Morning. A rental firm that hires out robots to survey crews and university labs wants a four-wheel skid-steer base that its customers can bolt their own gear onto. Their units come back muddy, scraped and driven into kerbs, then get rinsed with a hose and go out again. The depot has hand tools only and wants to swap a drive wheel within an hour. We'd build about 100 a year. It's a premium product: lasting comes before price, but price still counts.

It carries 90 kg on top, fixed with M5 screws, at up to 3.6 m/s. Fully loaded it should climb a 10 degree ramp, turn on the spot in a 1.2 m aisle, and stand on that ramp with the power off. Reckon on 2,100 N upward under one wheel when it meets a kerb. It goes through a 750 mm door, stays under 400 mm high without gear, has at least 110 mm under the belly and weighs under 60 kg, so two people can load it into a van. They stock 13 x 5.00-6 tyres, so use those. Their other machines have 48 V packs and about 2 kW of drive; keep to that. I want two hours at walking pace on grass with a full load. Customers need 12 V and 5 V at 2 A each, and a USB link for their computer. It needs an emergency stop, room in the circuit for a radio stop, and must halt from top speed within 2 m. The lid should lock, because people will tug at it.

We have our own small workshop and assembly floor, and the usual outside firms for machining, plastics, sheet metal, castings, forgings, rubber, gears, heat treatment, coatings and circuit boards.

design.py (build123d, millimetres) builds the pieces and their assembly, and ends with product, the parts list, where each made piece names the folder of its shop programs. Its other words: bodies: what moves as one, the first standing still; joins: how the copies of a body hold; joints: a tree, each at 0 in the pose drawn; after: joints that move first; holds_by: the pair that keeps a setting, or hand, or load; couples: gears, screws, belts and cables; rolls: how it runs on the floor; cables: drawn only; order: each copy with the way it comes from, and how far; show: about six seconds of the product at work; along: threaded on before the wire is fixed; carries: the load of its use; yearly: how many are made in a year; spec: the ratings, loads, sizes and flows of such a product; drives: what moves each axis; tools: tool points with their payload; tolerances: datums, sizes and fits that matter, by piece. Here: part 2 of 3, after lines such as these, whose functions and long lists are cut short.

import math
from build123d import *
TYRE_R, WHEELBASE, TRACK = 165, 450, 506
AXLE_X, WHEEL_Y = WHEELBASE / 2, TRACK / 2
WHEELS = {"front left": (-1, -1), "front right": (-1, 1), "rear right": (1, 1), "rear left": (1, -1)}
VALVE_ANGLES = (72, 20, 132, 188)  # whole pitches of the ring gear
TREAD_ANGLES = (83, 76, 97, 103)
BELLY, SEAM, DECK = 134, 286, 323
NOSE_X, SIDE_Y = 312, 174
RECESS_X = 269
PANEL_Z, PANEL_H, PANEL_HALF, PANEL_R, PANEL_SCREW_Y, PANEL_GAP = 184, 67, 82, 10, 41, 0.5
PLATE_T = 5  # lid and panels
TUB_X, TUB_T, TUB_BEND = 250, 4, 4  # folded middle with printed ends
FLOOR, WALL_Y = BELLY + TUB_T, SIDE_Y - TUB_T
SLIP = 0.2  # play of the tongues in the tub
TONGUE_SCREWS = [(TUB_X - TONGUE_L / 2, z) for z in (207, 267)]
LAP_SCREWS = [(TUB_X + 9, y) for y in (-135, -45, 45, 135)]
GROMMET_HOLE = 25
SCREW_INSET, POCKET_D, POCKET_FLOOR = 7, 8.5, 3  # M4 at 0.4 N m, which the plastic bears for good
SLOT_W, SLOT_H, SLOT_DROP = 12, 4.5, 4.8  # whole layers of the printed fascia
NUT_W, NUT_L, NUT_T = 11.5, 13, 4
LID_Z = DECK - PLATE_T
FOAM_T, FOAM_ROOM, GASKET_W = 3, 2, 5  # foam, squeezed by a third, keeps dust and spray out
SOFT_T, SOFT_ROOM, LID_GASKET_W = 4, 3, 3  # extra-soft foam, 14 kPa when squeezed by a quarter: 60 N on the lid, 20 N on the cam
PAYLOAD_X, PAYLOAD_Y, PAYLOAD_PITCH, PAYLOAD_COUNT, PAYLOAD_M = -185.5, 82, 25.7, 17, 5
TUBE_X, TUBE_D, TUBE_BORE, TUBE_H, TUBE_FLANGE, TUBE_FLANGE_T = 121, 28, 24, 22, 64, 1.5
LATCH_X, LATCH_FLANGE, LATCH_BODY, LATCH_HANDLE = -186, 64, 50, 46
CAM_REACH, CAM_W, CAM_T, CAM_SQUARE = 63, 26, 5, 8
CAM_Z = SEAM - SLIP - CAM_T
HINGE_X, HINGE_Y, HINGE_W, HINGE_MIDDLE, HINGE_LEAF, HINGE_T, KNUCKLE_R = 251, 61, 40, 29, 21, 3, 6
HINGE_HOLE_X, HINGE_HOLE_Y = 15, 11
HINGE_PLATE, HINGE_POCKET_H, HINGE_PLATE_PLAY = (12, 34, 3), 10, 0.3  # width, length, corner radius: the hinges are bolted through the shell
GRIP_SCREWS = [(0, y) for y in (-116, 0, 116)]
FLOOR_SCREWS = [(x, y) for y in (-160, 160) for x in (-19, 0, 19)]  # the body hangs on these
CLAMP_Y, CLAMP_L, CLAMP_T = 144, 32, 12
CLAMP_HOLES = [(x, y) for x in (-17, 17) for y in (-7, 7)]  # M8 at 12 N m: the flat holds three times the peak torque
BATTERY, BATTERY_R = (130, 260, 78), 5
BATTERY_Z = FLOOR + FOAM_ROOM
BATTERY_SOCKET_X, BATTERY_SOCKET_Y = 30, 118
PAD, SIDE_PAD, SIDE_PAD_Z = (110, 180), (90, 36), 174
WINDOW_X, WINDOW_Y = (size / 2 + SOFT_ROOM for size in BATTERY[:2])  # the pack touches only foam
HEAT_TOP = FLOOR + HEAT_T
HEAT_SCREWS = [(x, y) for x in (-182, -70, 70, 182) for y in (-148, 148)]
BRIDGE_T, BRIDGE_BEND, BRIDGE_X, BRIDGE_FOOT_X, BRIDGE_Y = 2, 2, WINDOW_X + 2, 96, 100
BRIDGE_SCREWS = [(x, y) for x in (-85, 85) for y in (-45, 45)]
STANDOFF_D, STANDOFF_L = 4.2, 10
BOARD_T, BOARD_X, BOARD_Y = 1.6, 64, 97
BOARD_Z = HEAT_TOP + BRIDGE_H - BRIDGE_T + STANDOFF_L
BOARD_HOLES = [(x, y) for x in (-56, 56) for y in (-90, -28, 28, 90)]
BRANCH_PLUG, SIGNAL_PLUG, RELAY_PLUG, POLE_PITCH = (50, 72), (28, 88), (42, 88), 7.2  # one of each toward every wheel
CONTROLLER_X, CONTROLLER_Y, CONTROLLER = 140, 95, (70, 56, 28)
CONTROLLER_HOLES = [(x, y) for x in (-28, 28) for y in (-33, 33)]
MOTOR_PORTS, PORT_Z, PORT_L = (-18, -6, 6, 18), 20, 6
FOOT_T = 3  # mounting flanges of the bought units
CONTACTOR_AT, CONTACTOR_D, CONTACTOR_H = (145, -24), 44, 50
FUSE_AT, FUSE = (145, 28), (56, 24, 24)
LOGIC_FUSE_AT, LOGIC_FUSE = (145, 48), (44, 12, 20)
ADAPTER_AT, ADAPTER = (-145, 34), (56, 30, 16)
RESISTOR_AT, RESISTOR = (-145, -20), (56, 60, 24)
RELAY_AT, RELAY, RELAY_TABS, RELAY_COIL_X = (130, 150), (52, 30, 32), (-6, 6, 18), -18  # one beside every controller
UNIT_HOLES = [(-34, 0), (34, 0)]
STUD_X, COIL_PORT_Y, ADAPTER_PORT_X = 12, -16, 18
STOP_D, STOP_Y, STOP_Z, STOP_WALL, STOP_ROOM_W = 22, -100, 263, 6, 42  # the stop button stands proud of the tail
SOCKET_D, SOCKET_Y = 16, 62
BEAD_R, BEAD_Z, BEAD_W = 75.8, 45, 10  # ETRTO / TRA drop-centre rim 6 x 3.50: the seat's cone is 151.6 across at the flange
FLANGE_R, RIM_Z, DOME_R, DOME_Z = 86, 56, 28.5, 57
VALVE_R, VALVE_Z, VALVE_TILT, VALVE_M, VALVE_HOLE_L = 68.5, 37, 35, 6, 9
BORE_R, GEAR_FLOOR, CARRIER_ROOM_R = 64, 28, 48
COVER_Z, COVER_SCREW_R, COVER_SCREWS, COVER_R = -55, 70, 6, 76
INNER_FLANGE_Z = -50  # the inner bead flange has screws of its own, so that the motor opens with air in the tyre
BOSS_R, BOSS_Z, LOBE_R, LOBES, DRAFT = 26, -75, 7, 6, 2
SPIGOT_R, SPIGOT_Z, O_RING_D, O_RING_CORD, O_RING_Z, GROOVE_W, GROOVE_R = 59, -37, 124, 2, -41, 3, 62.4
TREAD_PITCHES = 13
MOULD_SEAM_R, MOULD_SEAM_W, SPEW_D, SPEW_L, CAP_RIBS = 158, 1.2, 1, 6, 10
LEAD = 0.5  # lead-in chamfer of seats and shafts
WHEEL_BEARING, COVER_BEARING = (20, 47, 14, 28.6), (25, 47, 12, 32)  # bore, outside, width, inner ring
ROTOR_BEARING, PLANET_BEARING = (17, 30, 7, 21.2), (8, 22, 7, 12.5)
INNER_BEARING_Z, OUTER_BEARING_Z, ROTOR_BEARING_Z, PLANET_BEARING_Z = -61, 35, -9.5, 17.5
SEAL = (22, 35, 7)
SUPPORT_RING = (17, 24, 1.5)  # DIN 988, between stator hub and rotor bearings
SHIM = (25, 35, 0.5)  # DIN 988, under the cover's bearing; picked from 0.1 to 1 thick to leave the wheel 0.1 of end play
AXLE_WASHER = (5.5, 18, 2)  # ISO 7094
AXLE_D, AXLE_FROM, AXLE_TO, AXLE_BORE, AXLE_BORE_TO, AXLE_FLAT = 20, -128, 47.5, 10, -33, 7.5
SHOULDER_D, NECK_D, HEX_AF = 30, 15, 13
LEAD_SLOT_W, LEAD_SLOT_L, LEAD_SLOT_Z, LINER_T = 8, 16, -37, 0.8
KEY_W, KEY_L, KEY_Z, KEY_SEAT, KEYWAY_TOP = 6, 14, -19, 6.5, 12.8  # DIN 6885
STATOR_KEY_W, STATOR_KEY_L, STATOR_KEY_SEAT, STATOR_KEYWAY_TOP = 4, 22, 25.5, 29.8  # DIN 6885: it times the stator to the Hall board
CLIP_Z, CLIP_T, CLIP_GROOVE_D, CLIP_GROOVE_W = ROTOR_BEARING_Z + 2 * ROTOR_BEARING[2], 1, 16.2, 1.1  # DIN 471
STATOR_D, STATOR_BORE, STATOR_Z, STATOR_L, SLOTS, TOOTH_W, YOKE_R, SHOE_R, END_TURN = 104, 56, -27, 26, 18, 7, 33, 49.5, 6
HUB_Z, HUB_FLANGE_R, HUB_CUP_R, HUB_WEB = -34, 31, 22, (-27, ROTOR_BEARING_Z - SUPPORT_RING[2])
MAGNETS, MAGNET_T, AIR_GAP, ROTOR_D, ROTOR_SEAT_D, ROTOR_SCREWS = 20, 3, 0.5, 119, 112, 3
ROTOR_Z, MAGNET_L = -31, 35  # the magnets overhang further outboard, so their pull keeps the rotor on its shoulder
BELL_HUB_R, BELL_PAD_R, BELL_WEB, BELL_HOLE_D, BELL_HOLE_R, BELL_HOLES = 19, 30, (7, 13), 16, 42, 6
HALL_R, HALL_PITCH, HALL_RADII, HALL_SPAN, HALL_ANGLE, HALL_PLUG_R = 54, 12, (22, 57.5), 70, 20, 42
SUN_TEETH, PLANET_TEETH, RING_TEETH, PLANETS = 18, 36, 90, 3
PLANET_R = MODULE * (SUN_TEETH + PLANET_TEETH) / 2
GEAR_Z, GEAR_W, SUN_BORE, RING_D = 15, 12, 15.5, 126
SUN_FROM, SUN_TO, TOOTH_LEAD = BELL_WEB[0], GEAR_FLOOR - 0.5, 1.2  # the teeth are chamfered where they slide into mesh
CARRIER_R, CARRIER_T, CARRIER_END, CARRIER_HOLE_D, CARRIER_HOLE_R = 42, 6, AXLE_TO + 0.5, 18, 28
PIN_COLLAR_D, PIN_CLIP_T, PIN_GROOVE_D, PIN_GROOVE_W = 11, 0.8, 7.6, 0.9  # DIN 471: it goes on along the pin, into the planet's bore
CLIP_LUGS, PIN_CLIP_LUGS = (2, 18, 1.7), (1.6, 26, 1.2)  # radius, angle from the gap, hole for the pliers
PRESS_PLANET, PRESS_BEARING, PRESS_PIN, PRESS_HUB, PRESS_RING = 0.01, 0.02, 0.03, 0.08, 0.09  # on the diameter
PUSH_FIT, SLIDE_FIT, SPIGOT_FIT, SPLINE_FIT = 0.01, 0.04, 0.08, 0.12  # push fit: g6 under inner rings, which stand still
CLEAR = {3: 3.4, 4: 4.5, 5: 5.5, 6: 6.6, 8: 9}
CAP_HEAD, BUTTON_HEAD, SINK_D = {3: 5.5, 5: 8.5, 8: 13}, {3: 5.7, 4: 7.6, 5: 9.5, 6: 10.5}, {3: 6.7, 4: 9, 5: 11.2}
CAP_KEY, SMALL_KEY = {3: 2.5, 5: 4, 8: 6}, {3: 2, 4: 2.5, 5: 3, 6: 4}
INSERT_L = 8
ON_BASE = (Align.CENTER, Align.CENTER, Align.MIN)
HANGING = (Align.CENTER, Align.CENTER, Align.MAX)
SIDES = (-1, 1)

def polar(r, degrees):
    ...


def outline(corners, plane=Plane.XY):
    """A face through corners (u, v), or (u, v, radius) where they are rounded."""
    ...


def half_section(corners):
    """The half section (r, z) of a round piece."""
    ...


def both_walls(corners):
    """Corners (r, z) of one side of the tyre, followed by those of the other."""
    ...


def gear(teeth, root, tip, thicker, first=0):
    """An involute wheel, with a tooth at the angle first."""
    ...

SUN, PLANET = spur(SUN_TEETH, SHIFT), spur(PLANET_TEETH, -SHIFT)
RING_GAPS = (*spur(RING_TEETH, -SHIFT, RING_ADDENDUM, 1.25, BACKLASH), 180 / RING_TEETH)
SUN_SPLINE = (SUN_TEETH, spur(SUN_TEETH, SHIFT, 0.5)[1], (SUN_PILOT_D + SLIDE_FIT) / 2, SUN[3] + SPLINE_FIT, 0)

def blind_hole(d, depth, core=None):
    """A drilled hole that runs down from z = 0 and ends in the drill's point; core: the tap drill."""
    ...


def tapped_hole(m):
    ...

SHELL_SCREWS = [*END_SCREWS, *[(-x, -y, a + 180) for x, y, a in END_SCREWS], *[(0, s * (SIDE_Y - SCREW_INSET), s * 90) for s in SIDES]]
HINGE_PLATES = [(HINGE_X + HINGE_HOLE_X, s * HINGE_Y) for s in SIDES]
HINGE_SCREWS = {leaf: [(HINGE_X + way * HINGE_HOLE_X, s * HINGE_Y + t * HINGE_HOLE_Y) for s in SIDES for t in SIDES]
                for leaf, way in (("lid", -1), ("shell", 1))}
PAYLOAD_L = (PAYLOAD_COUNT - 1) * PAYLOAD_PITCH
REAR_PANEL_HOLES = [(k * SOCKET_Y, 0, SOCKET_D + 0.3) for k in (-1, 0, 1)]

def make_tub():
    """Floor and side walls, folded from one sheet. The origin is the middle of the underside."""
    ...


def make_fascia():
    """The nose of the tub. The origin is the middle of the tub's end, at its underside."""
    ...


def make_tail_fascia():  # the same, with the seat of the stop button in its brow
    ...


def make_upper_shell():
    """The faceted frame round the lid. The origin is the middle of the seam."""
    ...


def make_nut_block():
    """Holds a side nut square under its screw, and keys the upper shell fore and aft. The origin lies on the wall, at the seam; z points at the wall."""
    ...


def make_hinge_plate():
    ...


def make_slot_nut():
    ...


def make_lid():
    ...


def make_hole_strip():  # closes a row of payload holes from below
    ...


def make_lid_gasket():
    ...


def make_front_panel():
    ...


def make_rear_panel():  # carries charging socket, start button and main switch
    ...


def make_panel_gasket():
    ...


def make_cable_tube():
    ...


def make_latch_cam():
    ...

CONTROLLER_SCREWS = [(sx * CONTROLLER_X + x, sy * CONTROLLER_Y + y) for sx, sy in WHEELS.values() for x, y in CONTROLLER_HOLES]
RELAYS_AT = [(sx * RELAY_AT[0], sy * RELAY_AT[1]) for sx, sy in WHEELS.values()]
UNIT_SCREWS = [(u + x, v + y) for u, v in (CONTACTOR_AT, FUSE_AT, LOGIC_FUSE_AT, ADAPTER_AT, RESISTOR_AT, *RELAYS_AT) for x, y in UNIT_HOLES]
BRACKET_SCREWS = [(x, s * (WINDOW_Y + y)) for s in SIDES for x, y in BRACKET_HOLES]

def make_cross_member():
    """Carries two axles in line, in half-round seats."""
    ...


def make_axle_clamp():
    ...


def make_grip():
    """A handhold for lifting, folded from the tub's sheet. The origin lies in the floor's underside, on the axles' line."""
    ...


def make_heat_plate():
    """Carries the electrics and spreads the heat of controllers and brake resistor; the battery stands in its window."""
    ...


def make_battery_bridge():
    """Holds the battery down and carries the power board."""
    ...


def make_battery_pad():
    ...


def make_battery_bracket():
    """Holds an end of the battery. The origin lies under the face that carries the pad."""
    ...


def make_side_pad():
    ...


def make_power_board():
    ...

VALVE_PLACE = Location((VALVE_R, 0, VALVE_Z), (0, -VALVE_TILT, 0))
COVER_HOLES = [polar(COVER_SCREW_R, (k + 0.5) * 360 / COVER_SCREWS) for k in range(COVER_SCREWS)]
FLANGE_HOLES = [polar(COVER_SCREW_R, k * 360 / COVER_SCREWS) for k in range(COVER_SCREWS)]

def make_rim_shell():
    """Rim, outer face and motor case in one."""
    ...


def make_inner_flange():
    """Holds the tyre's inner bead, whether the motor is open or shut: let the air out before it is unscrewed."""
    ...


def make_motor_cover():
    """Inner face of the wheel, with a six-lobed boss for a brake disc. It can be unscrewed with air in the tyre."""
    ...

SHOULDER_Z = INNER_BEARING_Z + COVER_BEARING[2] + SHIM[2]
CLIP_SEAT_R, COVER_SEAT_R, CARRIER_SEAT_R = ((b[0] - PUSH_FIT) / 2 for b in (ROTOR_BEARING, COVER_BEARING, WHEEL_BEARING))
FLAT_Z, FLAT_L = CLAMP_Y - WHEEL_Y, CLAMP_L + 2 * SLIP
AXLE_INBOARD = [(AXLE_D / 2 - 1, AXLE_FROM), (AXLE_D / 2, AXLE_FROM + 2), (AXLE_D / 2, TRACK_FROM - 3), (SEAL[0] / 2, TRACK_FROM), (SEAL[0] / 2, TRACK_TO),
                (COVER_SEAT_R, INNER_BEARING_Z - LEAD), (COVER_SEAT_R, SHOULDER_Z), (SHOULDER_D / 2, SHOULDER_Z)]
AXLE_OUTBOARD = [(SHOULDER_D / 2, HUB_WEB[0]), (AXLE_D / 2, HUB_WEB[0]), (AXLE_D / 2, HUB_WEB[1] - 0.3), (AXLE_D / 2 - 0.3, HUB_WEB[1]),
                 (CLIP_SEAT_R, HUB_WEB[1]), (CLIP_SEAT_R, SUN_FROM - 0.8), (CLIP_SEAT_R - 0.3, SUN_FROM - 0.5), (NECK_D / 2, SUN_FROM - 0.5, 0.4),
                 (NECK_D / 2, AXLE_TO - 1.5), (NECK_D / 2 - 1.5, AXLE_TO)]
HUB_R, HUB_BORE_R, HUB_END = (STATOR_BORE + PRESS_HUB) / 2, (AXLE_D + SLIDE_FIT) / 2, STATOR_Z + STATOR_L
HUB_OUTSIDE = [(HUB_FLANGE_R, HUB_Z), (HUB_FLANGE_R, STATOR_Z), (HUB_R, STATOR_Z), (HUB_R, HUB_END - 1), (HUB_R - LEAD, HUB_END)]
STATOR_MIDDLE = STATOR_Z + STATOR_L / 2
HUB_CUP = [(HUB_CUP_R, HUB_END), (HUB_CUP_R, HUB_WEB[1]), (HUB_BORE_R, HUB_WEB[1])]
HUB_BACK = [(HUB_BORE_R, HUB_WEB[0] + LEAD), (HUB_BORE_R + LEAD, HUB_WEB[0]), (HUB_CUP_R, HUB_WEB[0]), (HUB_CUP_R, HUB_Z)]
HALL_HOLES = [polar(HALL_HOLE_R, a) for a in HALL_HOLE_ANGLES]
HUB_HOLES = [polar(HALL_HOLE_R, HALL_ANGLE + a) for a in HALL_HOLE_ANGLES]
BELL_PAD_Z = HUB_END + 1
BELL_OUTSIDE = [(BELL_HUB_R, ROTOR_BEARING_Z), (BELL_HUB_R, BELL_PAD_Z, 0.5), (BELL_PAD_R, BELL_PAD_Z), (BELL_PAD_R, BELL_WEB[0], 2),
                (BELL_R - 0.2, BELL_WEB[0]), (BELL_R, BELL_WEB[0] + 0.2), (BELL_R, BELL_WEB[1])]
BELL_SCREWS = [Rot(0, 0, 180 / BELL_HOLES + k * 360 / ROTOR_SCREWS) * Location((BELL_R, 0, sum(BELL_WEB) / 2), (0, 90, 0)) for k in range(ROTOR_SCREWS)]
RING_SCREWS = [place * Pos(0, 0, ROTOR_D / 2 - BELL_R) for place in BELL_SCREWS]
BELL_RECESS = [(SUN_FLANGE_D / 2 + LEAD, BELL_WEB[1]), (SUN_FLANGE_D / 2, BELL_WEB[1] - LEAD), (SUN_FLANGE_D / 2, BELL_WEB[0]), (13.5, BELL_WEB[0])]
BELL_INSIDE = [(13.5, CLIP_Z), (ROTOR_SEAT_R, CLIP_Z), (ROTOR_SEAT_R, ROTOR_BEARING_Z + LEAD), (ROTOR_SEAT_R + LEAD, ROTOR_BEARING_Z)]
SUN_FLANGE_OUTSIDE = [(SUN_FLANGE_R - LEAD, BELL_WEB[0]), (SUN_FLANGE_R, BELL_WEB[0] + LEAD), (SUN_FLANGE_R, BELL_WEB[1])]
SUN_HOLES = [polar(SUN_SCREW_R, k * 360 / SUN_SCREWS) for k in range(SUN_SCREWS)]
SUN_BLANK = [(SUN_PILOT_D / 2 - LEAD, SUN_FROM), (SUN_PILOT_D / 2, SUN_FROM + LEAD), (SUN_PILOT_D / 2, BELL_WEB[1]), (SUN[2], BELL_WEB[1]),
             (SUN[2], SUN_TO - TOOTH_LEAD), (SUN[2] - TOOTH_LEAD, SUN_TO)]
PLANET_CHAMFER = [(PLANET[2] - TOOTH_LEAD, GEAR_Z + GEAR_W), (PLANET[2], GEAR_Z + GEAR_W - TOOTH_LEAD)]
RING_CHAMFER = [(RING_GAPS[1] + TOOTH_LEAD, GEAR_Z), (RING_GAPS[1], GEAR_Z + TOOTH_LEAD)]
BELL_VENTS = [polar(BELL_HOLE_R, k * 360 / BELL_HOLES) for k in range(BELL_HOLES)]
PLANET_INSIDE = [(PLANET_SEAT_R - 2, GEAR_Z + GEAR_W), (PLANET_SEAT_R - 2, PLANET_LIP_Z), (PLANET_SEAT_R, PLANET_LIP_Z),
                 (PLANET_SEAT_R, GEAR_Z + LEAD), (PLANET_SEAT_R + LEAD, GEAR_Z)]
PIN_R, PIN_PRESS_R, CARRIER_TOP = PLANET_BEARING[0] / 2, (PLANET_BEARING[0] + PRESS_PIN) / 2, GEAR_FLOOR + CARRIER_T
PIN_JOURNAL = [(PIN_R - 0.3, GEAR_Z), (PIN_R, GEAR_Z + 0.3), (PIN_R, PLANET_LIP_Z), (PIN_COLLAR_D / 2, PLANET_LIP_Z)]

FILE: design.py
PIN_STUB = [(PIN_COLLAR_D / 2, GEAR_FLOOR), (PIN_PRESS_R, GEAR_FLOOR), (PIN_PRESS_R, CARRIER_TOP - LEAD), (PIN_PRESS_R - 0.3, CARRIER_TOP)]
CARRIER_OUTSIDE = [(CARRIER_R, GEAR_FLOOR), (CARRIER_R, CARRIER_TOP - LEAD), (CARRIER_R - LEAD, CARRIER_TOP), (13, CARRIER_TOP), (13, OUTER_BEARING_Z),
                   (CARRIER_SEAT_R, OUTER_BEARING_Z), (CARRIER_SEAT_R, CARRIER_END - LEAD), (CARRIER_SEAT_R - LEAD, CARRIER_END)]
PLANET_ANGLES = [k * 360 / PLANETS for k in range(PLANETS)]
PIN_HOLES_AT = [polar(PLANET_R, a) for a in PLANET_ANGLES]
CARRIER_VENTS = [polar(CARRIER_HOLE_R, a + 180 / PLANETS) for a in PLANET_ANGLES]
RING_R = (RING_D + PRESS_RING) / 2
RING_OUTSIDE = [(RING_R, GEAR_Z), (RING_R, GEAR_FLOOR - 1.5), (RING_R - 0.6, GEAR_FLOOR)]


def make_axle():
    """Stands still; the motor's leads leave through its slot and bore."""
    with BuildPart() as axle:
        revolve(half_section([(0, AXLE_FROM), *AXLE_INBOARD, *AXLE_OUTBOARD, (0, AXLE_TO)]), Axis.Z)
        with BuildSketch(Plane.XY.offset(CLIP_Z)):  # circlip groove
            Circle(AXLE_D / 2)
            Circle(CLIP_GROOVE_D / 2, mode=Mode.SUBTRACT)
        extrude(amount=CLIP_GROOVE_W, mode=Mode.SUBTRACT)
        with BuildSketch(Plane.XY.offset(GEAR_FLOOR)):  # hexagon for the carrier
            Circle(AXLE_D / 2)
            RegularPolygon((HEX_AF - SLIDE_FIT) / 2, 6, major_radius=False, mode=Mode.SUBTRACT)
        extrude(amount=AXLE_TO - GEAR_FLOOR, mode=Mode.SUBTRACT)
        with Locations((0, AXLE_FLAT, FLAT_Z)):
            Box(AXLE_D, AXLE_D, FLAT_L, align=(Align.CENTER, Align.MIN, Align.CENTER), mode=Mode.SUBTRACT)
        for floor, z, length, width in ((KEY_SEAT, KEY_Z, KEY_L, KEY_W), (0, LEAD_SLOT_Z, LEAD_SLOT_L, LEAD_SLOT_W)):
            with BuildSketch(Plane.ZX.offset(floor)):
                with Locations((z, 0)):
                    SlotOverall(length, width)
            extrude(amount=SHOULDER_D, mode=Mode.SUBTRACT)
        with Locations(Location((0, 0, AXLE_FROM), (180, 0, 0))):
            add(blind_hole(AXLE_BORE, AXLE_BORE_TO - AXLE_FROM), mode=Mode.SUBTRACT)
        with Locations((0, 0, AXLE_TO)):
            add(tapped_hole(5), mode=Mode.SUBTRACT)
    return axle.part


def make_stator_hub():
    with BuildPart() as hub:
        revolve(half_section([*HUB_OUTSIDE, *HUB_CUP, *HUB_BACK]), Axis.Z)
        with Locations((0, KEYWAY_TOP / 2, HUB_Z)):
            Box(KEY_W, KEYWAY_TOP, HUB_END - HUB_Z, align=ON_BASE, mode=Mode.SUBTRACT)
        with BuildSketch(Plane.ZX.offset(STATOR_KEY_SEAT)):
            with Locations((STATOR_MIDDLE, 0)):
                SlotOverall(STATOR_KEY_L, STATOR_KEY_W)
        extrude(amount=STATOR_KEY_W, mode=Mode.SUBTRACT)
        with Locations(*[Location((x, y, HUB_Z), (180, 0, 0)) for x, y in HUB_HOLES]):
            add(tapped_hole(3), mode=Mode.SUBTRACT)
    return hub.part


def make_hall_board():
    """A sector that carries three Hall latches under the magnets' ends, and the winding's thermistor."""
    with BuildPart() as board:
        with BuildSketch():
            with BuildLine():
                for r in HALL_RADII:
                    CenterArc((0, 0), r, -HALL_SPAN / 2, HALL_SPAN)
                for s in SIDES:
                    Line(*[polar(r, s * HALL_SPAN / 2) for r in HALL_RADII])
            make_face()
        extrude(amount=BOARD_T, dir=(0, 0, 1))
        with Locations(*HALL_HOLES):
            Hole(3.2 / 2)
    return board.part


def make_rotor_bell():
    """Takes its bearings on the bench; their circlip is reached through the recess of the sun's flange."""
    with BuildPart() as bell:
        revolve(half_section([*BELL_OUTSIDE, *BELL_RECESS, *BELL_INSIDE]), Axis.Z)
        with Locations(*[(x, y, BELL_WEB[0]) for x, y in SUN_HOLES]):
            Hole(3 / 2, BELL_WEB[0] - BELL_PAD_Z)
        with Locations(*BELL_VENTS):
            Hole(BELL_HOLE_D / 2)
        with Locations(*BELL_SCREWS):
            add(tapped_hole(3), mode=Mode.SUBTRACT)
    return bell.part


def make_sun_flange():
    with BuildPart() as flange:
        revolve(half_section([(0, BELL_WEB[0]), *SUN_FLANGE_OUTSIDE, (0, BELL_WEB[1])]), Axis.Z)
        extrude(gear(*SUN_SPLINE), BELL_WEB[1], dir=(0, 0, 1), mode=Mode.SUBTRACT)
        with Locations(*[(x, y, BELL_WEB[1]) for x, y in SUN_HOLES]):
            CounterSinkHole(CLEAR[3] / 2, SINK_D[3] / 2, counter_sink_angle=90)
    return flange.part


def make_sun_gear():
    """At one end its teeth are topped to a spline: their ground tips centre it in the flange, and the step stops it."""
    with BuildPart() as sun:
        extrude(Pos(0, 0, SUN_FROM) * gear(*SUN), SUN_TO - SUN_FROM, dir=(0, 0, 1))
        for step in (SUN_BLANK[:3], SUN_BLANK[:3:-1]):
            revolve(half_section([*step, (RING_R, step[-1][1]), (RING_R, step[0][1])]), Axis.Z, mode=Mode.SUBTRACT)
        Hole(SUN_BORE / 2)
    return sun.part


def make_planet_gear():
    with BuildPart() as planet:
        extrude(Pos(0, 0, GEAR_Z) * gear(*PLANET), GEAR_W, dir=(0, 0, 1))
        revolve(half_section([(0, GEAR_Z), (0, GEAR_Z + GEAR_W), *PLANET_INSIDE]), Axis.Z, mode=Mode.SUBTRACT)
        revolve(half_section([*PLANET_CHAMFER, (RING_R, PLANET_CHAMFER[1][1]), (RING_R, GEAR_Z + GEAR_W)]), Axis.Z, mode=Mode.SUBTRACT)
    return planet.part


def make_ring_gear():
    """Its outside is knurled, so that it still drives when the aluminium shell is hot."""
    with BuildPart() as ring:
        revolve(half_section([*RING_OUTSIDE, (0, GEAR_FLOOR), (0, GEAR_Z + TOOTH_LEAD), *RING_CHAMFER[::-1]]), Axis.Z)
        extrude(gear(*RING_GAPS), GEAR_FLOOR, dir=(0, 0, 1), mode=Mode.SUBTRACT)
    return ring.part


def make_planet_pin():
    with BuildPart() as pin:
        revolve(half_section([(0, GEAR_Z), *PIN_JOURNAL, *PIN_STUB, (0, CARRIER_TOP)]), Axis.Z)
        with BuildSketch(Plane.XY.offset(PLANET_BEARING_Z)):  # circlip groove
            Circle(PIN_COLLAR_D / 2)
            Circle(PIN_GROOVE_D / 2, mode=Mode.SUBTRACT)
        extrude(amount=-PIN_GROOVE_W, mode=Mode.SUBTRACT)
    return pin.part


def make_planet_carrier():
    """Stands still on the axle's hexagon; its hub carries the outer wheel bearing."""
    with BuildPart() as carrier:
        revolve(half_section([(0, GEAR_FLOOR), *CARRIER_OUTSIDE, (0, CARRIER_END)]), Axis.Z)
        with BuildSketch():
            RegularPolygon(HEX_AF / 2, 6, major_radius=False)
        extrude(amount=CARRIER_END, mode=Mode.SUBTRACT)
        with Locations(*[(x, y, GEAR_FLOOR) for x, y in PIN_HOLES_AT]):
            Hole(PIN_R)
            Cone(PIN_R + 0.3, PIN_R, 0.3, align=ON_BASE, mode=Mode.SUBTRACT)
        with Locations(*CARRIER_VENTS):
            Hole(CARRIER_HOLE_D / 2)
    return carrier.part


# ======================================================================== bought: wheel and motor

TOE_R = BEAD_R - 1.6  # the beads are stretched onto their seats
CARCASS = [(BEAD_R + 1.5, BEAD_Z), (FLANGE_R + 0.3, BEAD_Z, 4.3), (FLANGE_R + 0.3, 53, 3), (103, 61, 35),
           (117.5, 60.5), (118, 61.3), (119.5, 61.3), (120, 60.4),
           (133, 60, 26), (152.5, 40, 36), (159, 0, 130)]
CASING = [(TOE_R, BEAD_Z - BEAD_W), (90, BEAD_Z - BEAD_W + 2, 4), (95, 50, 8), (106, 55, 22), (130, 54, 22), (146.5, 37, 30), (153, 0, 120)]
KNOB_DEPTH = 13
SPEWS = [None, None, (11, -4), (5, -7)]  # where the mould's vents leave a whisker on each kind of knob
# Knobs: middle of the top (r, z), lean of their axis, places in the pitch, and the corners (round the tyre, across it) of one of a pair
KNOBS = [((164.5, 0), 0, [0], [(1.5, -16), (13.5, -16), (13.5, -7), (9, 0), (13.5, 7), (13.5, 16), (1.5, 16), (1.5, 7), (3, 0), (1.5, -7)]),
         ((159.5, 30), 17, [0.5], [(1.5, -17), (13.5, -17), (13.5, -9), (10.5, -6), (10.5, 6), (13.5, 9), (13.5, 17), (1.5, 17)]),
         ((151.5, 48), 42, [0], [(1.5, -4), (8, -10), (15, -10), (15, 1), (9, 9), (1.5, 9)]),
         ((135, 61.5), 80, [0.25, 0.75], [(1.2, -11), (8.5, -11), (8.5, -2), (6, 0), (4.5, 8), (1.2, 11)])]


def make_tyre():
    pitch = 360 / TREAD_PITCHES
    with BuildPart() as knobs:
        for ((r, z), lean, places, corners), spew in zip(KNOBS, SPEWS):
            for side in SIDES if z else (1,):
                top = Plane((r, 0, side * z), x_dir=(0, side, 0), z_dir=Vector(1, 0, 0).rotate(Axis.Y, -side * lean))
                for place in places:
                    for half in SIDES:
                        knob = outline([(half * u, v) for u, v in corners][::half], top.offset(-KNOB_DEPTH))
                        extrude(Rot(0, 0, place * pitch) * knob, KNOB_DEPTH)
                        if spew and half > 0:
                            with Locations(Rot(0, 0, place * pitch) * top.location * Pos(*spew)):
                                Cylinder(SPEW_D / 2, SPEW_L, align=ON_BASE)
    with BuildPart() as tyre:
        revolve(half_section(both_walls([(TOE_R, BEAD_Z - 3), *CARCASS])), Axis.Z)
        revolve(half_section(both_walls([(MOULD_SEAM_R - 2, MOULD_SEAM_W / 2), (MOULD_SEAM_R, MOULD_SEAM_W / 2)])), Axis.Z)
        with PolarLocations(0, TREAD_PITCHES):
            add(knobs.part)
        revolve(half_section(both_walls(CASING)), Axis.Z, mode=Mode.SUBTRACT)
    return tyre.part


def make_valve():
    """Screw-in tubeless valve with its cap; thread sealant makes it tight in the casting."""
    with BuildPart() as valve:
        revolve(half_section([(1, -6), (VALVE_M / 2, -6), (VALVE_M / 2, 0.3), (4.5, 0.3), (5.2, 3), (3.6, 6),
                              (3.6, 11), (5, 11), (5, 20), (4, 25, 2), (0, 25), (0, 20), (1, 20)]), Axis.Z)
        with Locations((0, 0, 12)), PolarLocations(5, CAP_RIBS):
            Cylinder(0.5, 7.5, align=ON_BASE)
    return valve.part


def make_stator_core():
    with BuildPart() as core:
        with BuildSketch(Plane.XY.offset(STATOR_Z)):
            Circle(STATOR_D / 2)
            Circle(SHOE_R, mode=Mode.SUBTRACT)
            with PolarLocations(STATOR_D / 2, SLOTS):
                Rectangle(8, 2.5, mode=Mode.SUBTRACT)
            with PolarLocations((YOKE_R + SHOE_R) / 2, SLOTS, 180 / SLOTS):
                Rectangle(SHOE_R - YOKE_R + 2, TOOTH_W)
            Circle(YOKE_R)
            Circle(STATOR_BORE / 2, mode=Mode.SUBTRACT)
            Rectangle(STATOR_KEY_W, STATOR_KEYWAY_TOP, align=(Align.CENTER, Align.MIN), mode=Mode.SUBTRACT)
        extrude(amount=STATOR_L)
    return core.part


def make_stator_winding():
    with BuildPart() as coil:
        for r, width in ((YOKE_R + 0.5, 11), (SHOE_R - 1, 15.5)):
            with BuildSketch(Plane.YZ.offset(r)):
                with Locations((0, STATOR_MIDDLE)):
                    RectangleRounded(width, STATOR_L + 2 * END_TURN, 4.5)
        loft(ruled=True)
        with Locations((0, 0, STATOR_MIDDLE)):
            Box(STATOR_D, TOOTH_W, STATOR_L, mode=Mode.SUBTRACT)
    with BuildPart() as winding:
        with PolarLocations(0, SLOTS, 180 / SLOTS):
            add(coil.part)
        with BuildSketch(Plane.XY.offset(STATOR_Z - 1)):  # the links between the coils
            Circle(YOKE_R + 3)
            Circle(YOKE_R - 1, mode=Mode.SUBTRACT)
        extrude(amount=-3)
    return winding.part


def make_magnet_ring():
    face = STATOR_D / 2 + AIR_GAP
    back, seat = face + MAGNET_T, ROTOR_SEAT_D / 2
    with BuildPart() as ring:
        with BuildSketch(Plane.XY.offset(ROTOR_Z)):
            Circle(back)
            Circle(face, mode=Mode.SUBTRACT)
            with PolarLocations(face, MAGNETS):
                Rectangle(3 * MAGNET_T, 2, mode=Mode.SUBTRACT)
        extrude(amount=MAGNET_L)
        revolve(half_section([(back, ROTOR_Z), (ROTOR_D / 2, ROTOR_Z), (ROTOR_D / 2, BELL_WEB[1]), (seat + LEAD, BELL_WEB[1]), (seat, BELL_WEB[1] - LEAD),
                              (seat, BELL_WEB[0]), (back, BELL_WEB[0])]), Axis.Z)
        with Locations(*RING_SCREWS):
            Hole(3.2 / 2, ROTOR_D / 2 - back)
    return ring.part


def make_inner_ring(bore, outside, width, inner):
    with BuildPart() as ring:
        Cylinder(inner / 2, width, align=ON_BASE)
        Hole(bore / 2)
        chamfer(ring.edges().filter_by(GeomType.CIRCLE).sort_by(SortBy.RADIUS)[:2], 0.3)
    return ring.part


def make_outer_ring(bore, outside, width, inner):
    """With balls and seals, which lie 0.3 under its faces."""
    r, land, gap = outside / 2, outside / 2 - (outside - bore) / 8, inner / 2 + 0.2
    with BuildPart() as ring:
        revolve(half_section([(gap, 0.3), (land, 0.3), (land, 0), (r - 0.3, 0), (r, 0.3), (r, width - 0.3),
                              (r - 0.3, width), (land, width), (land, width - 0.3), (gap, width - 0.3)]), Axis.Z)
    return ring.part


def make_lip_seal():
    r, outside, width = SEAL[0] / 2, SEAL[1] / 2, SEAL[2]
    with BuildPart() as seal:
        revolve(half_section([(r + 1, 0), (outside, 0), (outside, width - LEAD), (outside - LEAD, width), (outside - 2, width), (outside - 2, 2), (r + 2.5, 2),
                              (r + 2.5, width - 1), (r + 0.8, width - 1), (r - 0.2, width - 2.5)]), Axis.Z)
    return seal.part


def make_o_ring():
    with BuildPart() as ring:
        Torus((O_RING_D + O_RING_CORD) / 2, O_RING_CORD / 2)
    return ring.part


def make_grommet():
    r, neck, rim = AXLE_D / 2 - 0.2, GROMMET_HOLE / 2, GROMMET_HOLE / 2 + 0.8
    with BuildPart() as grommet:
        revolve(half_section([(r, -2), (neck, -2), (rim, 0), (neck, 0), (neck, TUB_T), (neck + 3, TUB_T), (neck + 3, TUB_T + 1.5), (r, TUB_T + 1.5)]), Axis.Z)
    return grommet.part


def make_slot_grommet():
    """Lines the slot where the leads enter the axle."""
    with BuildPart() as grommet:
        for grow, start, mode in ((0, 6.5, Mode.ADD), (1, SHOULDER_D / 2, Mode.ADD), (-LINER_T, 0, Mode.SUBTRACT)):
            with BuildSketch(Plane.ZX.offset(start)):
                SlotOverall(LEAD_SLOT_L + 2 * grow, LEAD_SLOT_W + 2 * grow)
            extrude(amount=SHOULDER_D / 2 + 1 - start, mode=mode)
    return grommet.part


def make_lead_bush():
    r = AXLE_BORE / 2
    with BuildPart() as bush:
        revolve(half_section([(r - LINER_T, 8), (r - LINER_T, -1.5, 1), (r + 2, -1.5), (r + 2, 0), (r, 0), (r, 8)]), Axis.Z)
    return bush.part


def make_key(length, width):
    with BuildPart() as key:
        with BuildSketch(Plane.ZX):
            SlotOverall(length, width)
        extrude(amount=width)
    return key.part


def make_circlip(groove, thick, lug, angle, eye):
    with BuildPart() as clip:
        with BuildSketch():
            Circle(groove / 2 + lug)
            with Locations(*[polar(groove / 2 + lug, s * angle) for s in SIDES]):
                Circle(lug)
                Circle(eye / 2, mode=Mode.SUBTRACT)
            Circle(groove / 2, mode=Mode.SUBTRACT)
            Rectangle(groove, 2, align=(Align.MIN, Align.CENTER), mode=Mode.SUBTRACT)
        extrude(amount=thick)
    return clip.part


# ======================================================================== bought: fasteners


def make_screw(m, length, key, head):
    """head: corners (r, z) from the shank to the top; the origin lies in the face that bears, or in the top of a countersunk head."""
    top, tip = head[-1][1], 0.12 * m
    with BuildPart() as screw:
        revolve(half_section([(0, -length), (m / 2 - tip, -length), (m / 2, tip - length), *head, (0, top)]), Axis.Z)
        with BuildSketch(Plane.XY.offset(top)):
            RegularPolygon(key / 2, 6, major_radius=False)
        extrude(amount=-0.4 * m, mode=Mode.SUBTRACT)
    return screw.part


def make_cap_screw(m, length):
    r = CAP_HEAD[m] / 2
    return make_screw(m, length, CAP_KEY[m], [(m / 2, 0), (r, 0), (r, 0.9 * m), (r - 0.1 * m, m)])


def make_button_screw(m, length):
    r = BUTTON_HEAD[m] / 2
    return make_screw(m, length, SMALL_KEY[m], [(m / 2, 0), (r, 0), (r, 0.08 * m), (0.8 * r, 0.4 * m, 0.5 * m), (0.42 * m, 0.55 * m)])


def make_countersunk_screw(m, length):
    return make_screw(m, length, SMALL_KEY[m], [(m / 2, (m - SINK_D[m]) / 2), (SINK_D[m] / 2, 0)])


def make_sleeve(bore, outside, length, align=ON_BASE):
    """Washers, inserts and standoffs."""
    with BuildPart() as sleeve:
        Cylinder(outside / 2, length, align=align)
        Hole(bore / 2)
    return sleeve.part


def make_lock_nut(bore, flats, thick):
    with BuildPart() as nut:
        with BuildSketch():
            RegularPolygon(flats / 2, 6, major_radius=False)
        extrude(amount=-thick)
        Hole(bore / 2)
    return nut.part


# ======================================================================== bought: lid fittings


def hinge_leaf(way, knuckles):
    """A leaf toward way (x), on knuckles (y, width). The origin lies on the pin."""
    under = -KNUCKLE_R
    with BuildPart() as leaf:
        extrude(outline([(way * 1, under), (way * HINGE_LEAF, under), (way * HINGE_LEAF, under + HINGE_T, 1.5), (way * 10, under + HINGE_T, 2),
                         (way * 3, 3)], Plane.XZ), HINGE_W / 2, both=True)
        fillet(leaf.edges().filter_by(Axis.Z).group_by(Axis.X)[-(way > 0)], 1)
        Cylinder(KNUCKLE_R + 0.3, HINGE_W, rotation=(90, 0, 0), mode=Mode.SUBTRACT)
        for y, width in knuckles:
            with BuildSketch(Plane.XZ.offset(-y)):
                Circle(KNUCKLE_R)
                add(outline([(0, under), (way * 10, under), (way * 10, under + HINGE_T), (way * 3, 3)]))
            extrude(amount=width / 2, both=True)
        with Locations((way * HINGE_HOLE_X, 0)), GridLocations(0, 2 * HINGE_HOLE_Y, 1, 2):
            Hole(CLEAR[4] / 2)
    return leaf.part


def make_hinge_base():
    end = (HINGE_W - HINGE_MIDDLE) / 2 - 0.2
    with BuildPart() as base:
        add(hinge_leaf(1, [(s * (HINGE_W - end) / 2, end) for s in SIDES]))
        Cylinder(2.5, HINGE_W, rotation=(90, 0, 0))
    return base.part


def make_hinge_wing():
    with BuildPart() as wing:
        add(hinge_leaf(-1, [(0, HINGE_MIDDLE)]))
        Cylinder(2.55, HINGE_W, rotation=(90, 0, 0), mode=Mode.SUBTRACT)
    return wing.part


LATCH_DEPTH = DECK - CAM_Z - CAM_T


def make_tube_plug():
    """Shuts the cable tube from below; a payload's cable is pushed through its membrane."""
    r = TUBE_BORE / 2 + 0.2
    with BuildPart() as plug:
        revolve(half_section([(0, -1.5), (r + 3, -1.5), (r + 3, 0), (r, 0), (r, 5), (r - 1, 6), (r - 2.5, 6), (r - 2.5, -0.5), (0, -0.5)]), Axis.Z)
    return plug.part


def make_latch_housing():
    """The origin lies in the lid's upper face."""
    flange, body, cup = LATCH_FLANGE / 2, LATCH_BODY / 2, LATCH_HANDLE / 2 + 0.3
    with BuildPart() as housing:
        revolve(half_section([(cup, 2), (flange - 3, 2, 4), (flange, 0.5), (flange, 0), (body, 0), (body, -22), (11, -24), (11, 0.2 - LATCH_DEPTH),
                              (6.05, 0.2 - LATCH_DEPTH), (6.05, -12), (cup - 2, -12), (cup - 2, -1), (cup, -1)]), Axis.Z)
    return housing.part


def make_latch_handle():
    """Turning disc with finger hole, pull ring and lock barrel, on a spindle with a square end."""
    disc = LATCH_HANDLE / 2
    with BuildPart() as handle:
        revolve(half_section([(0, 2), (disc, 2, 0.8), (disc, -0.8), (disc - 2, -0.8), (disc - 2, -11.9), (6, -11.9), (6, -LATCH_DEPTH), (0, -LATCH_DEPTH)]),
                Axis.Z)
        with Locations((0, 0, -LATCH_DEPTH)):
            Box(CAM_SQUARE, CAM_SQUARE, CAM_T - 0.3, align=HANGING)
        with BuildSketch(Plane.XY.offset(2)):
            with Locations((6, 0)):
                Circle(14)
        extrude(amount=-12, mode=Mode.SUBTRACT)
        with BuildSketch(Plane.XY.offset(2)):
            with Locations((-15.5, 0)):
                Circle(6)
                Circle(5, mode=Mode.SUBTRACT)
                Rectangle(1.5, 7)
            with GridLocations(0, 18, 1, 2), Locations((-14, 0)):
                Rectangle(14, 0.8)
        extrude(amount=-2, mode=Mode.SUBTRACT)
        with Locations((0, 0, -LATCH_DEPTH - CAM_T)):
            Cylinder(5 / 2, 12, align=ON_BASE, mode=Mode.SUBTRACT)
    return handle.part


# ======================================================================== bought: electrics

DC_PORTS, SIGNAL_PORT = [(-26, -POLE_PITCH / 2), (-26, POLE_PITCH / 2)], (-12, 0)


def make_battery():
    with BuildPart() as battery:
        with BuildSketch():
            RectangleRounded(*BATTERY[:2], BATTERY_R)
        extrude(amount=BATTERY[2])
        fillet(battery.edges().group_by(Axis.Z)[-1], 3)
        with Locations((BATTERY_SOCKET_X, BATTERY_SOCKET_Y, BATTERY[2])):
            Box(22, 11, PORT_L, align=ON_BASE)  # XT90 socket
        with Locations((BATTERY_SOCKET_X, -BATTERY_SOCKET_Y, BATTERY[2])):
            Box(11, 6, PORT_L, align=ON_BASE)  # XT30 charging socket
    return battery.part


def make_controller():
    length, width, high = CONTROLLER
    with BuildPart() as controller:
        with BuildSketch():
            RectangleRounded(length, width + 20, 4)
        extrude(amount=FOOT_T)
        Box(length, width, high, align=ON_BASE)
        with Locations((16, 0, high)), GridLocations(0, 7, 1, 7):
            Box(length / 2 + 3, 4, 5, align=HANGING, mode=Mode.SUBTRACT)
        with Locations(*[(length / 2, y, PORT_Z) for y in MOTOR_PORTS]):
            Box(2 * PORT_L, 8, 6)
        with Locations((DC_PORTS[0][0], 0, high)):
            Box(8, 16, PORT_L, align=ON_BASE)
        with Locations((*SIGNAL_PORT, high)):
            Box(6, 13, PORT_L, align=ON_BASE)
        with Locations(*CONTROLLER_HOLES):
            Hole(CLEAR[4] / 2)
    return controller.part


def unit_foot(width):
    with BuildPart() as foot:
        with BuildSketch():
            RectangleRounded(2 * UNIT_HOLES[1][0] + 12, width, 5)
        extrude(amount=FOOT_T)
        with Locations(*UNIT_HOLES):
            Hole(CLEAR[4] / 2)
    return foot.part


def make_contactor():
    with BuildPart() as contactor:
        add(unit_foot(20))
        Cylinder(CONTACTOR_D / 2, CONTACTOR_H, align=ON_BASE)
        with Locations((0, 0, CONTACTOR_H)):
            Box(2, 20, 12, align=ON_BASE)
            with GridLocations(2 * STUD_X, 0, 2, 1):
                Cylinder(5, PORT_L, align=ON_BASE)
            with Locations((0, COIL_PORT_Y)):
                Box(10, 6, PORT_L, align=ON_BASE)
    return contactor.part

def make_fuse_holder(length, width, high):
    with BuildPart() as holder:
        Box(length, width, high, align=ON_BASE)
        fillet(holder.edges().group_by(Axis.Z)[-1], width / 8)
        add(unit_foot(width))
        with Locations((0, 0, high)), GridLocations(2 * STUD_X, 0, 2, 1):
            Cylinder(0.3 * width, PORT_L, align=ON_BASE)
    return holder.part


def make_brake_relay():
    """Without current it shorts a motor's three phases."""
    with BuildPart() as relay:
        Box(*RELAY, align=ON_BASE)
        add(unit_foot(RELAY[1]))
        with Locations(*[(x, 0, RELAY[2]) for x in (RELAY_COIL_X, *RELAY_TABS)]):
            Box(5, 10, PORT_L, align=ON_BASE)
    return relay.part


def make_brake_resistor():
    with BuildPart() as resistor:
        Box(*RESISTOR, align=ON_BASE)
        with Locations((0, 0, RESISTOR[2])), GridLocations(0, 8, 1, 6):
            Box(RESISTOR[0], 4, 6, align=HANGING, mode=Mode.SUBTRACT)
        add(unit_foot(RESISTOR[1]))
        with Locations(*[(RESISTOR[0] / 2 - 6, s * STUD_X, RESISTOR[2] - 6) for s in SIDES]):
            Cylinder(4, 6 + PORT_L, align=ON_BASE)
    return resistor.part


def make_can_adapter():
    with BuildPart() as adapter:
        Box(*ADAPTER, align=ON_BASE)
        add(unit_foot(ADAPTER[1]))
        with Locations((ADAPTER_PORT_X, 0, ADAPTER[2])):
            Box(6, 13, PORT_L, align=ON_BASE)
        with Locations((-16, 0, ADAPTER[2])):
            Box(11, 12, 9, align=HANGING, mode=Mode.SUBTRACT)  # USB-B socket
    return adapter.part


STOP_BLOCK_L, SOCKET_L = 36, 28


def make_stop_button():
    """The origin of the buttons and the socket lies in the outer face of the wall that carries them."""
    with BuildPart() as button:
        revolve(half_section([(0, -17), (STOP_D / 2, -17), (STOP_D / 2, 0), (15, 0), (15, 10), (10, 10), (10, 17), (20, 19), (20, 27, 5), (0, 30)]), Axis.Z)
    return button.part


def make_stop_contacts():
    with BuildPart() as block:
        Box(36, 30, STOP_BLOCK_L, align=HANGING)
        Cylinder(STOP_D / 2, 15, align=HANGING, mode=Mode.SUBTRACT)
    return block.part


def make_push_switch():
    with BuildPart() as switch:
        revolve(half_section([(0, -SOCKET_L), (SOCKET_D / 2, -SOCKET_L), (SOCKET_D / 2, 0), (9.5, 0), (9, 2), (6.5, 2), (6.5, 4, 1), (0, 4)]), Axis.Z)
    return switch.part


def make_charging_socket():
    with BuildPart() as socket:
        revolve(half_section([(0, -SOCKET_L), (SOCKET_D / 2, -SOCKET_L), (SOCKET_D / 2, 0), (9.5, 0), (9.5, 2), (8, 2), (8, 7), (6.5, 7), (6.5, -4), (0, -4)]),
                Axis.Z)
        with Locations((0, 0, -4)), PolarLocations(3.5, 3):
            Cylinder(1, 8, align=ON_BASE)
    return socket.part


# ======================================================================== places

FLIP = Rot(180, 0, 0)
HUBS = [Plane((sx * AXLE_X, sy * WHEEL_Y, TYRE_R), x_dir=(-sy, 0, 0), z_dir=(0, sy, 0)).location for sx, sy in WHEELS.values()]
RIMS = [hub * Rot(0, 0, a) for hub, a in zip(HUBS, VALVE_ANGLES)]
PLANET_PLACES = [hub * Rot(0, 0, a) * Pos(PLANET_R, 0) for hub in HUBS for a in PLANET_ANGLES]
ENDS = [Rot(0, 0, 180), Rot(0, 0, 0)]  # front, rear
PANELS = [end * Plane((RECESS_X - PLATE_T, 0, PANEL_Z), x_dir=(0, 1, 0), z_dir=(1, 0, 0)).location for end in ENDS]
TONGUES = [end * Plane((x, s * SIDE_Y, z), z_dir=(0, s, 0)).location for end in ENDS for s in SIDES for x, z in TONGUE_SCREWS]
CONTROLLERS = [Location((sx * CONTROLLER_X, sy * CONTROLLER_Y, HEAT_TOP), 90 - 90 * sx) for sx, sy in WHEELS.values()]
LAPS = [end * Pos(x, y, BELLY) * FLIP for end in ENDS for x, y in LAP_SCREWS]
RELAYS = [Location((x, y, HEAT_TOP), 0 if x > 0 else 180) for x, y in RELAYS_AT]
SIDE_PADS = [Rot(0, 0, a) * Plane((reach, 0, SIDE_PAD_Z), x_dir=(0, 1, 0), z_dir=(-1, 0, 0)).location
             for reach, a in ((WINDOW_X, 0), (WINDOW_X, 180), (WINDOW_Y, -90), (WINDOW_Y, 90))]
STOP_PLACE = Plane((NOSE_X, STOP_Y, STOP_Z), x_dir=(0, 1, 0), z_dir=(1, 0, 0)).location
CLAMP_Z = TYRE_R + AXLE_FLAT
HINGE_Z = DECK + KNUCKLE_R

if __name__ == "__main__":
    slot_nut, nut_block, hinge_plate, panel_gasket = make_slot_nut(), make_nut_block(), make_hinge_plate(), make_panel_gasket()
    beam, clamp, pad, bracket, side_pad = make_cross_member(), make_axle_clamp(), make_battery_pad(), make_battery_bracket(), make_side_pad()
    tyre, rim, cover, valve, axle = make_tyre(), make_rim_shell(), make_motor_cover(), make_valve(), make_axle()
    inner_flange, grip = make_inner_flange(), make_grip()
    key, stator_key = make_key(KEY_L, KEY_W), make_key(STATOR_KEY_L, STATOR_KEY_W)
    stator_hub, core, winding, hall_board = make_stator_hub(), make_stator_core(), make_stator_winding(), make_hall_board()
    bell, magnets, sun_flange = make_rotor_bell(), make_magnet_ring(), make_sun_flange()
    sun, planet, ring, pin, carrier = make_sun_gear(), make_planet_gear(), make_ring_gear(), make_planet_pin(), make_planet_carrier()
    wheel_inner, cover_inner, rotor_inner, planet_inner = (make_inner_ring(*b) for b in (WHEEL_BEARING, COVER_BEARING, ROTOR_BEARING, PLANET_BEARING))
    wheel_outer, cover_outer, rotor_outer, planet_outer = (make_outer_ring(*b) for b in (WHEEL_BEARING, COVER_BEARING, ROTOR_BEARING, PLANET_BEARING))
    seal, o_ring, grommet = make_lip_seal(), make_o_ring(), make_grommet()
    circlip, pin_clip = make_circlip(CLIP_GROOVE_D, CLIP_T, *CLIP_LUGS), make_circlip(PIN_GROOVE_D, PIN_CLIP_T, *PIN_CLIP_LUGS)
    slot_grommet, lead_bush, relay, push_switch = make_slot_grommet(), make_lead_bush(), make_brake_relay(), make_push_switch()
    hinge_base, hinge_wing, controller, socket_nut = make_hinge_base(), make_hinge_wing(), make_controller(), make_lock_nut(SOCKET_D, 19, 3)
    m3x6, m5x20, m8x30 = make_cap_screw(3, 6), make_cap_screw(5, 20), make_cap_screw(8, 30)
    sunk_m3x12, sunk_m4x10, sunk_m4x16, sunk_m5x12 = (make_countersunk_screw(*s) for s in ((3, 12), (4, 10), (4, 16), (5, 12)))
    m3x8, m4x6, m4x8, m4x12, m4x35, m5x10, m6x12 = (make_button_screw(*s) for s in ((3, 8), (4, 6), (4, 8), (4, 12), (4, 35), (5, 10), (6, 12)))
    m6x16 = make_button_screw(6, 16)
    insert_m4, insert_m5 = make_sleeve(4, 5, INSERT_L, HANGING), make_sleeve(5, 6, INSERT_L, HANGING)
    washer, support_ring, shim = (make_sleeve(*s) for s in (AXLE_WASHER, SUPPORT_RING, SHIM))
    standoff, hole_strip = make_sleeve(3, STANDOFF_D, STANDOFF_L), make_hole_strip()
    rear_face = PANELS[1] * Pos(0, 0, PLATE_T)

    assembly = Compound(children=[
        Pos(0, 0, BELLY) * make_tub(),  # Tub-1
        *[Plane((0, s * WALL_Y, SEAM), x_dir=(-s, 0, 0), z_dir=(0, s, 0)).location * nut_block for s in SIDES],  # Nut block
        ENDS[0] * Pos(TUB_X, 0, BELLY) * make_fascia(),  # Fascia-1
        ENDS[1] * Pos(TUB_X, 0, BELLY) * make_tail_fascia(),  # Tail fascia-1
        *[place * Pos(0, 0, -TUB_T) * insert_m4 for place in LAPS],  # Lap insert
        *[place * sunk_m4x10 for place in LAPS],  # Lap screw
        *[place * Pos(0, 0, -TUB_T - SLIP) * insert_m4 for place in TONGUES],  # Fascia insert
        *[place * sunk_m4x10 for place in TONGUES],  # Fascia screw
        Pos(0, 0, SEAM) * make_upper_shell(),  # Upper shell-1
        *[Location((x, y, SEAM - SLOT_DROP - NUT_T), a) * slot_nut for x, y, a in SHELL_SCREWS],  # Slot nut
        *[Pos(x, y, SEAM + POCKET_FLOOR) * m4x12 for x, y, _ in SHELL_SCREWS],  # Shell screw
        PANELS[0] * make_front_panel(),  # Front panel-1
        PANELS[1] * make_rear_panel(),  # Rear panel-1
        *[panel * Pos(0, 0, -FOAM_ROOM) * panel_gasket for panel in PANELS],  # Panel gasket
        *[panel * Pos(s * PANEL_SCREW_Y, 0) * insert_m5 for panel in PANELS for s in SIDES],  # Panel insert
        *[panel * Pos(s * PANEL_SCREW_Y, 0, PLATE_T) * sunk_m5x12 for panel in PANELS for s in SIDES],  # Panel screw
        Pos(0, 0, LID_Z) * make_lid(),  # Lid-1
        Pos(0, 0, LID_Z - SOFT_ROOM) * make_lid_gasket(),  # Lid gasket-1
        Pos(TUBE_X, 0, DECK) * make_cable_tube(),  # Cable tube-1
        Pos(TUBE_X, 0, LID_Z) * make_tube_plug(),  # Tube plug-1
        *[Pos(PAYLOAD_X + PAYLOAD_L / 2, s * PAYLOAD_Y, LID_Z - FOAM_T) * hole_strip for s in SIDES],  # Hole strip
        *[Pos(HINGE_X, s * HINGE_Y, HINGE_Z) * hinge_base for s in SIDES],  # Hinge base
        *[Pos(HINGE_X, s * HINGE_Y, HINGE_Z) * hinge_wing for s in SIDES],  # Hinge wing
        *[Pos(x, y, SEAM + HINGE_POCKET_H - NUT_T) * hinge_plate for x, y in HINGE_PLATES],  # Hinge plate
        *[Pos(x, y, DECK + HINGE_T) * m4x35 for x, y in HINGE_SCREWS["shell"]],  # Hinge bolt
        *[Pos(x, y, DECK + HINGE_T) * m4x8 for x, y in HINGE_SCREWS["lid"]],  # Hinge screw
        Pos(LATCH_X, 0, DECK) * make_latch_housing(),  # Latch housing-1
        Pos(LATCH_X, 0, DECK) * make_latch_handle(),  # Latch handle-1
        Pos(LATCH_X, 0, LID_Z) * make_lock_nut(LATCH_BODY, 58, 6),  # Latch nut-1
        Pos(LATCH_X, 0, CAM_Z) * make_latch_cam(),  # Latch cam-1
        Pos(LATCH_X, 0, CAM_Z) * FLIP * washer,  # Cam washer-1
        Pos(LATCH_X, 0, CAM_Z - AXLE_WASHER[2]) * FLIP * m5x10,  # Cam screw-1
        *[Pos(s * AXLE_X, 0, FLOOR) * beam for s in SIDES],  # Cross member
        *[Pos(s * AXLE_X + x, y, BELLY) * FLIP * m6x12 for s in SIDES for x, y in FLOOR_SCREWS],  # Floor screw
        *[end * Pos(AXLE_X, 0, BELLY) * grip for end in ENDS],  # Grip
        *[Pos(s * AXLE_X + x, y, BELLY - TUB_T) * FLIP * m6x16 for s in SIDES for x, y in GRIP_SCREWS],  # Grip screw
        *[Pos(sx * AXLE_X, sy * CLAMP_Y, CLAMP_Z) * clamp for sx, sy in WHEELS.values()],  # Axle clamp
        *[Pos(sx * AXLE_X + x, sy * CLAMP_Y + y, CLAMP_Z + CLAMP_T) * m8x30 for sx, sy in WHEELS.values() for x, y in CLAMP_HOLES],  # Clamp screw
        *[hub * Pos(0, 0, WALL_Y - WHEEL_Y) * grommet for hub in HUBS],  # Grommet
        Pos(0, 0, FLOOR) * make_heat_plate(),  # Heat plate-1
        *[Pos(x, y, BELLY) * FLIP * m5x10 for x, y in HEAT_SCREWS],  # Plate screw
        *[place * controller for place in CONTROLLERS],  # Motor controller
        Pos(*CONTACTOR_AT, HEAT_TOP) * make_contactor(),  # Contactor-1
        Pos(*FUSE_AT, HEAT_TOP) * make_fuse_holder(*FUSE),  # Main fuse-1
        Pos(*LOGIC_FUSE_AT, HEAT_TOP) * make_fuse_holder(*LOGIC_FUSE),  # Logic fuse-1
        *[place * relay for place in RELAYS],  # Brake relay
        Pos(*RESISTOR_AT, HEAT_TOP) * make_brake_resistor(),  # Brake resistor-1
        Pos(*ADAPTER_AT, HEAT_TOP) * make_can_adapter(),  # CAN adapter-1
        *[Pos(x, y, HEAT_TOP + FOOT_T) * m4x8 for x, y in CONTROLLER_SCREWS + UNIT_SCREWS],  # Unit screw
        Pos(0, 0, BATTERY_Z) * make_battery(),  # Battery-1
        *[Pos(0, 0, z) * pad for z in (FLOOR, BATTERY_Z + BATTERY[2] + FOAM_ROOM - FOAM_T)],  # Battery pad
        Pos(0, 0, HEAT_TOP) * make_battery_bridge(),  # Battery bridge-1
        *[Rot(0, 0, a) * Pos(0, WINDOW_Y, HEAT_TOP) * bracket for a in (180, 0)],  # Battery bracket
        *[place * side_pad for place in SIDE_PADS],  # Side pad
        *[Pos(x, y, HEAT_TOP + BRIDGE_T) * m4x6 for x, y in BRIDGE_SCREWS + BRACKET_SCREWS],  # Bridge screw
        *[Pos(x, y, BOARD_Z - STANDOFF_L) * standoff for x, y in BOARD_HOLES],  # Standoff
        Pos(0, 0, BOARD_Z) * make_power_board(),  # Power board-1
        *[Pos(x, y, BOARD_Z + BOARD_T) * m3x6 for x, y in BOARD_HOLES],  # Board screw
        STOP_PLACE * make_stop_button(),  # Stop button-1
        STOP_PLACE * Pos(0, 0, -STOP_WALL) * make_stop_contacts(),  # Stop contacts-1
        rear_face * Pos(SOCKET_Y, 0) * push_switch,  # Main switch-1
        rear_face * push_switch,  # Start button-1
        rear_face * Pos(-SOCKET_Y, 0) * make_charging_socket(),  # Charging socket-1
        *[PANELS[1] * Pos(x, y) * socket_nut for x, y, _ in REAR_PANEL_HOLES],  # Panel nut
        *[hub * Rot(0, 0, a) * tyre for hub, a in zip(HUBS, TREAD_ANGLES)],  # Tyre
        *[place * rim for place in RIMS],  # Rim shell
        *[place * VALVE_PLACE * valve for place in RIMS],  # Valve
        *[place * cover for place in RIMS],  # Motor cover
        *[place * Pos(x, y, COVER_Z) * FLIP * m5x20 for place in RIMS for x, y in COVER_HOLES],  # Cover screw
        *[place * inner_flange for place in RIMS],  # Inner flange
        *[place * Pos(x, y, INNER_FLANGE_Z) * FLIP * sunk_m4x16 for place in RIMS for x, y in FLANGE_HOLES],  # Flange screw
        *[hub * Pos(0, 0, O_RING_Z) * o_ring for hub in HUBS],  # O-ring
        *[hub * Pos(0, 0, BOSS_Z) * seal for hub in HUBS],  # Lip seal
        *[hub * Pos(0, 0, OUTER_BEARING_Z) * wheel_inner for hub in HUBS],  # Wheel bearing inner
        *[hub * Pos(0, 0, OUTER_BEARING_Z) * wheel_outer for hub in HUBS],  # Wheel bearing outer
        *[hub * Pos(0, 0, INNER_BEARING_Z) * cover_inner for hub in HUBS],  # Cover bearing inner
        *[hub * Pos(0, 0, INNER_BEARING_Z) * cover_outer for hub in HUBS],  # Cover bearing outer
        *[hub * Pos(0, 0, SHOULDER_Z - SHIM[2]) * shim for hub in HUBS],  # Bearing shim
        *[hub * axle for hub in HUBS],  # Axle
        *[hub * Pos(0, KEY_SEAT, KEY_Z) * key for hub in HUBS],  # Key
        *[hub * Pos(0, 0, LEAD_SLOT_Z) * slot_grommet for hub in HUBS],  # Slot grommet
        *[hub * Pos(0, 0, AXLE_FROM) * lead_bush for hub in HUBS],  # Lead bush
        *[hub * stator_hub for hub in HUBS],  # Stator hub
        *[hub * Pos(0, STATOR_KEY_SEAT, STATOR_MIDDLE) * stator_key for hub in HUBS],  # Stator key
        *[hub * core for hub in HUBS],  # Stator core
        *[hub * winding for hub in HUBS],  # Stator winding
        *[hub * Rot(0, 0, HALL_ANGLE) * Pos(0, 0, HUB_Z - BOARD_T) * hall_board for hub in HUBS],  # Hall board
        *[hub * Pos(x, y, HUB_Z - BOARD_T) * FLIP * m3x6 for hub in HUBS for x, y in HUB_HOLES],  # Hall screw
        *[hub * Pos(0, 0, HUB_WEB[1]) * support_ring for hub in HUBS],  # Support ring
        *[hub * Pos(0, 0, ROTOR_BEARING_Z + k * ROTOR_BEARING[2]) * rotor_inner for hub in HUBS for k in range(2)],  # Rotor bearing inner
        *[hub * Pos(0, 0, ROTOR_BEARING_Z + k * ROTOR_BEARING[2]) * rotor_outer for hub in HUBS for k in range(2)],  # Rotor bearing outer
        *[hub * Pos(0, 0, CLIP_Z) * circlip for hub in HUBS],  # Circlip
        *[hub * bell for hub in HUBS],  # Rotor bell
        *[hub * magnets for hub in HUBS],  # Magnet ring
        *[hub * place * m3x8 for hub in HUBS for place in RING_SCREWS],  # Rotor screw
        *[hub * sun_flange for hub in HUBS],  # Sun flange
        *[hub * Pos(x, y, BELL_WEB[1]) * sunk_m3x12 for hub in HUBS for x, y in SUN_HOLES],  # Sun screw
        *[hub * sun for hub in HUBS],  # Sun gear
        *[hub * ring for hub in HUBS],  # Ring gear
        *[hub * carrier for hub in HUBS],  # Planet carrier
        *[place * pin for place in PLANET_PLACES],  # Planet pin
        *[place * Rot(0, 0, 180 / PLANET_TEETH) * planet for place in PLANET_PLACES],  # Planet gear
        *[place * Pos(0, 0, PLANET_BEARING_Z) * planet_inner for place in PLANET_PLACES],  # Planet bearing inner
        *[place * Pos(0, 0, PLANET_BEARING_Z) * planet_outer for place in PLANET_PLACES],  # Planet bearing outer
        *[place * Pos(0, 0, PLANET_BEARING_Z - PIN_CLIP_T) * pin_clip for place in PLANET_PLACES],  # Planet clip
        *[hub * Pos(0, 0, CARRIER_END) * washer for hub in HUBS],  # Axle washer
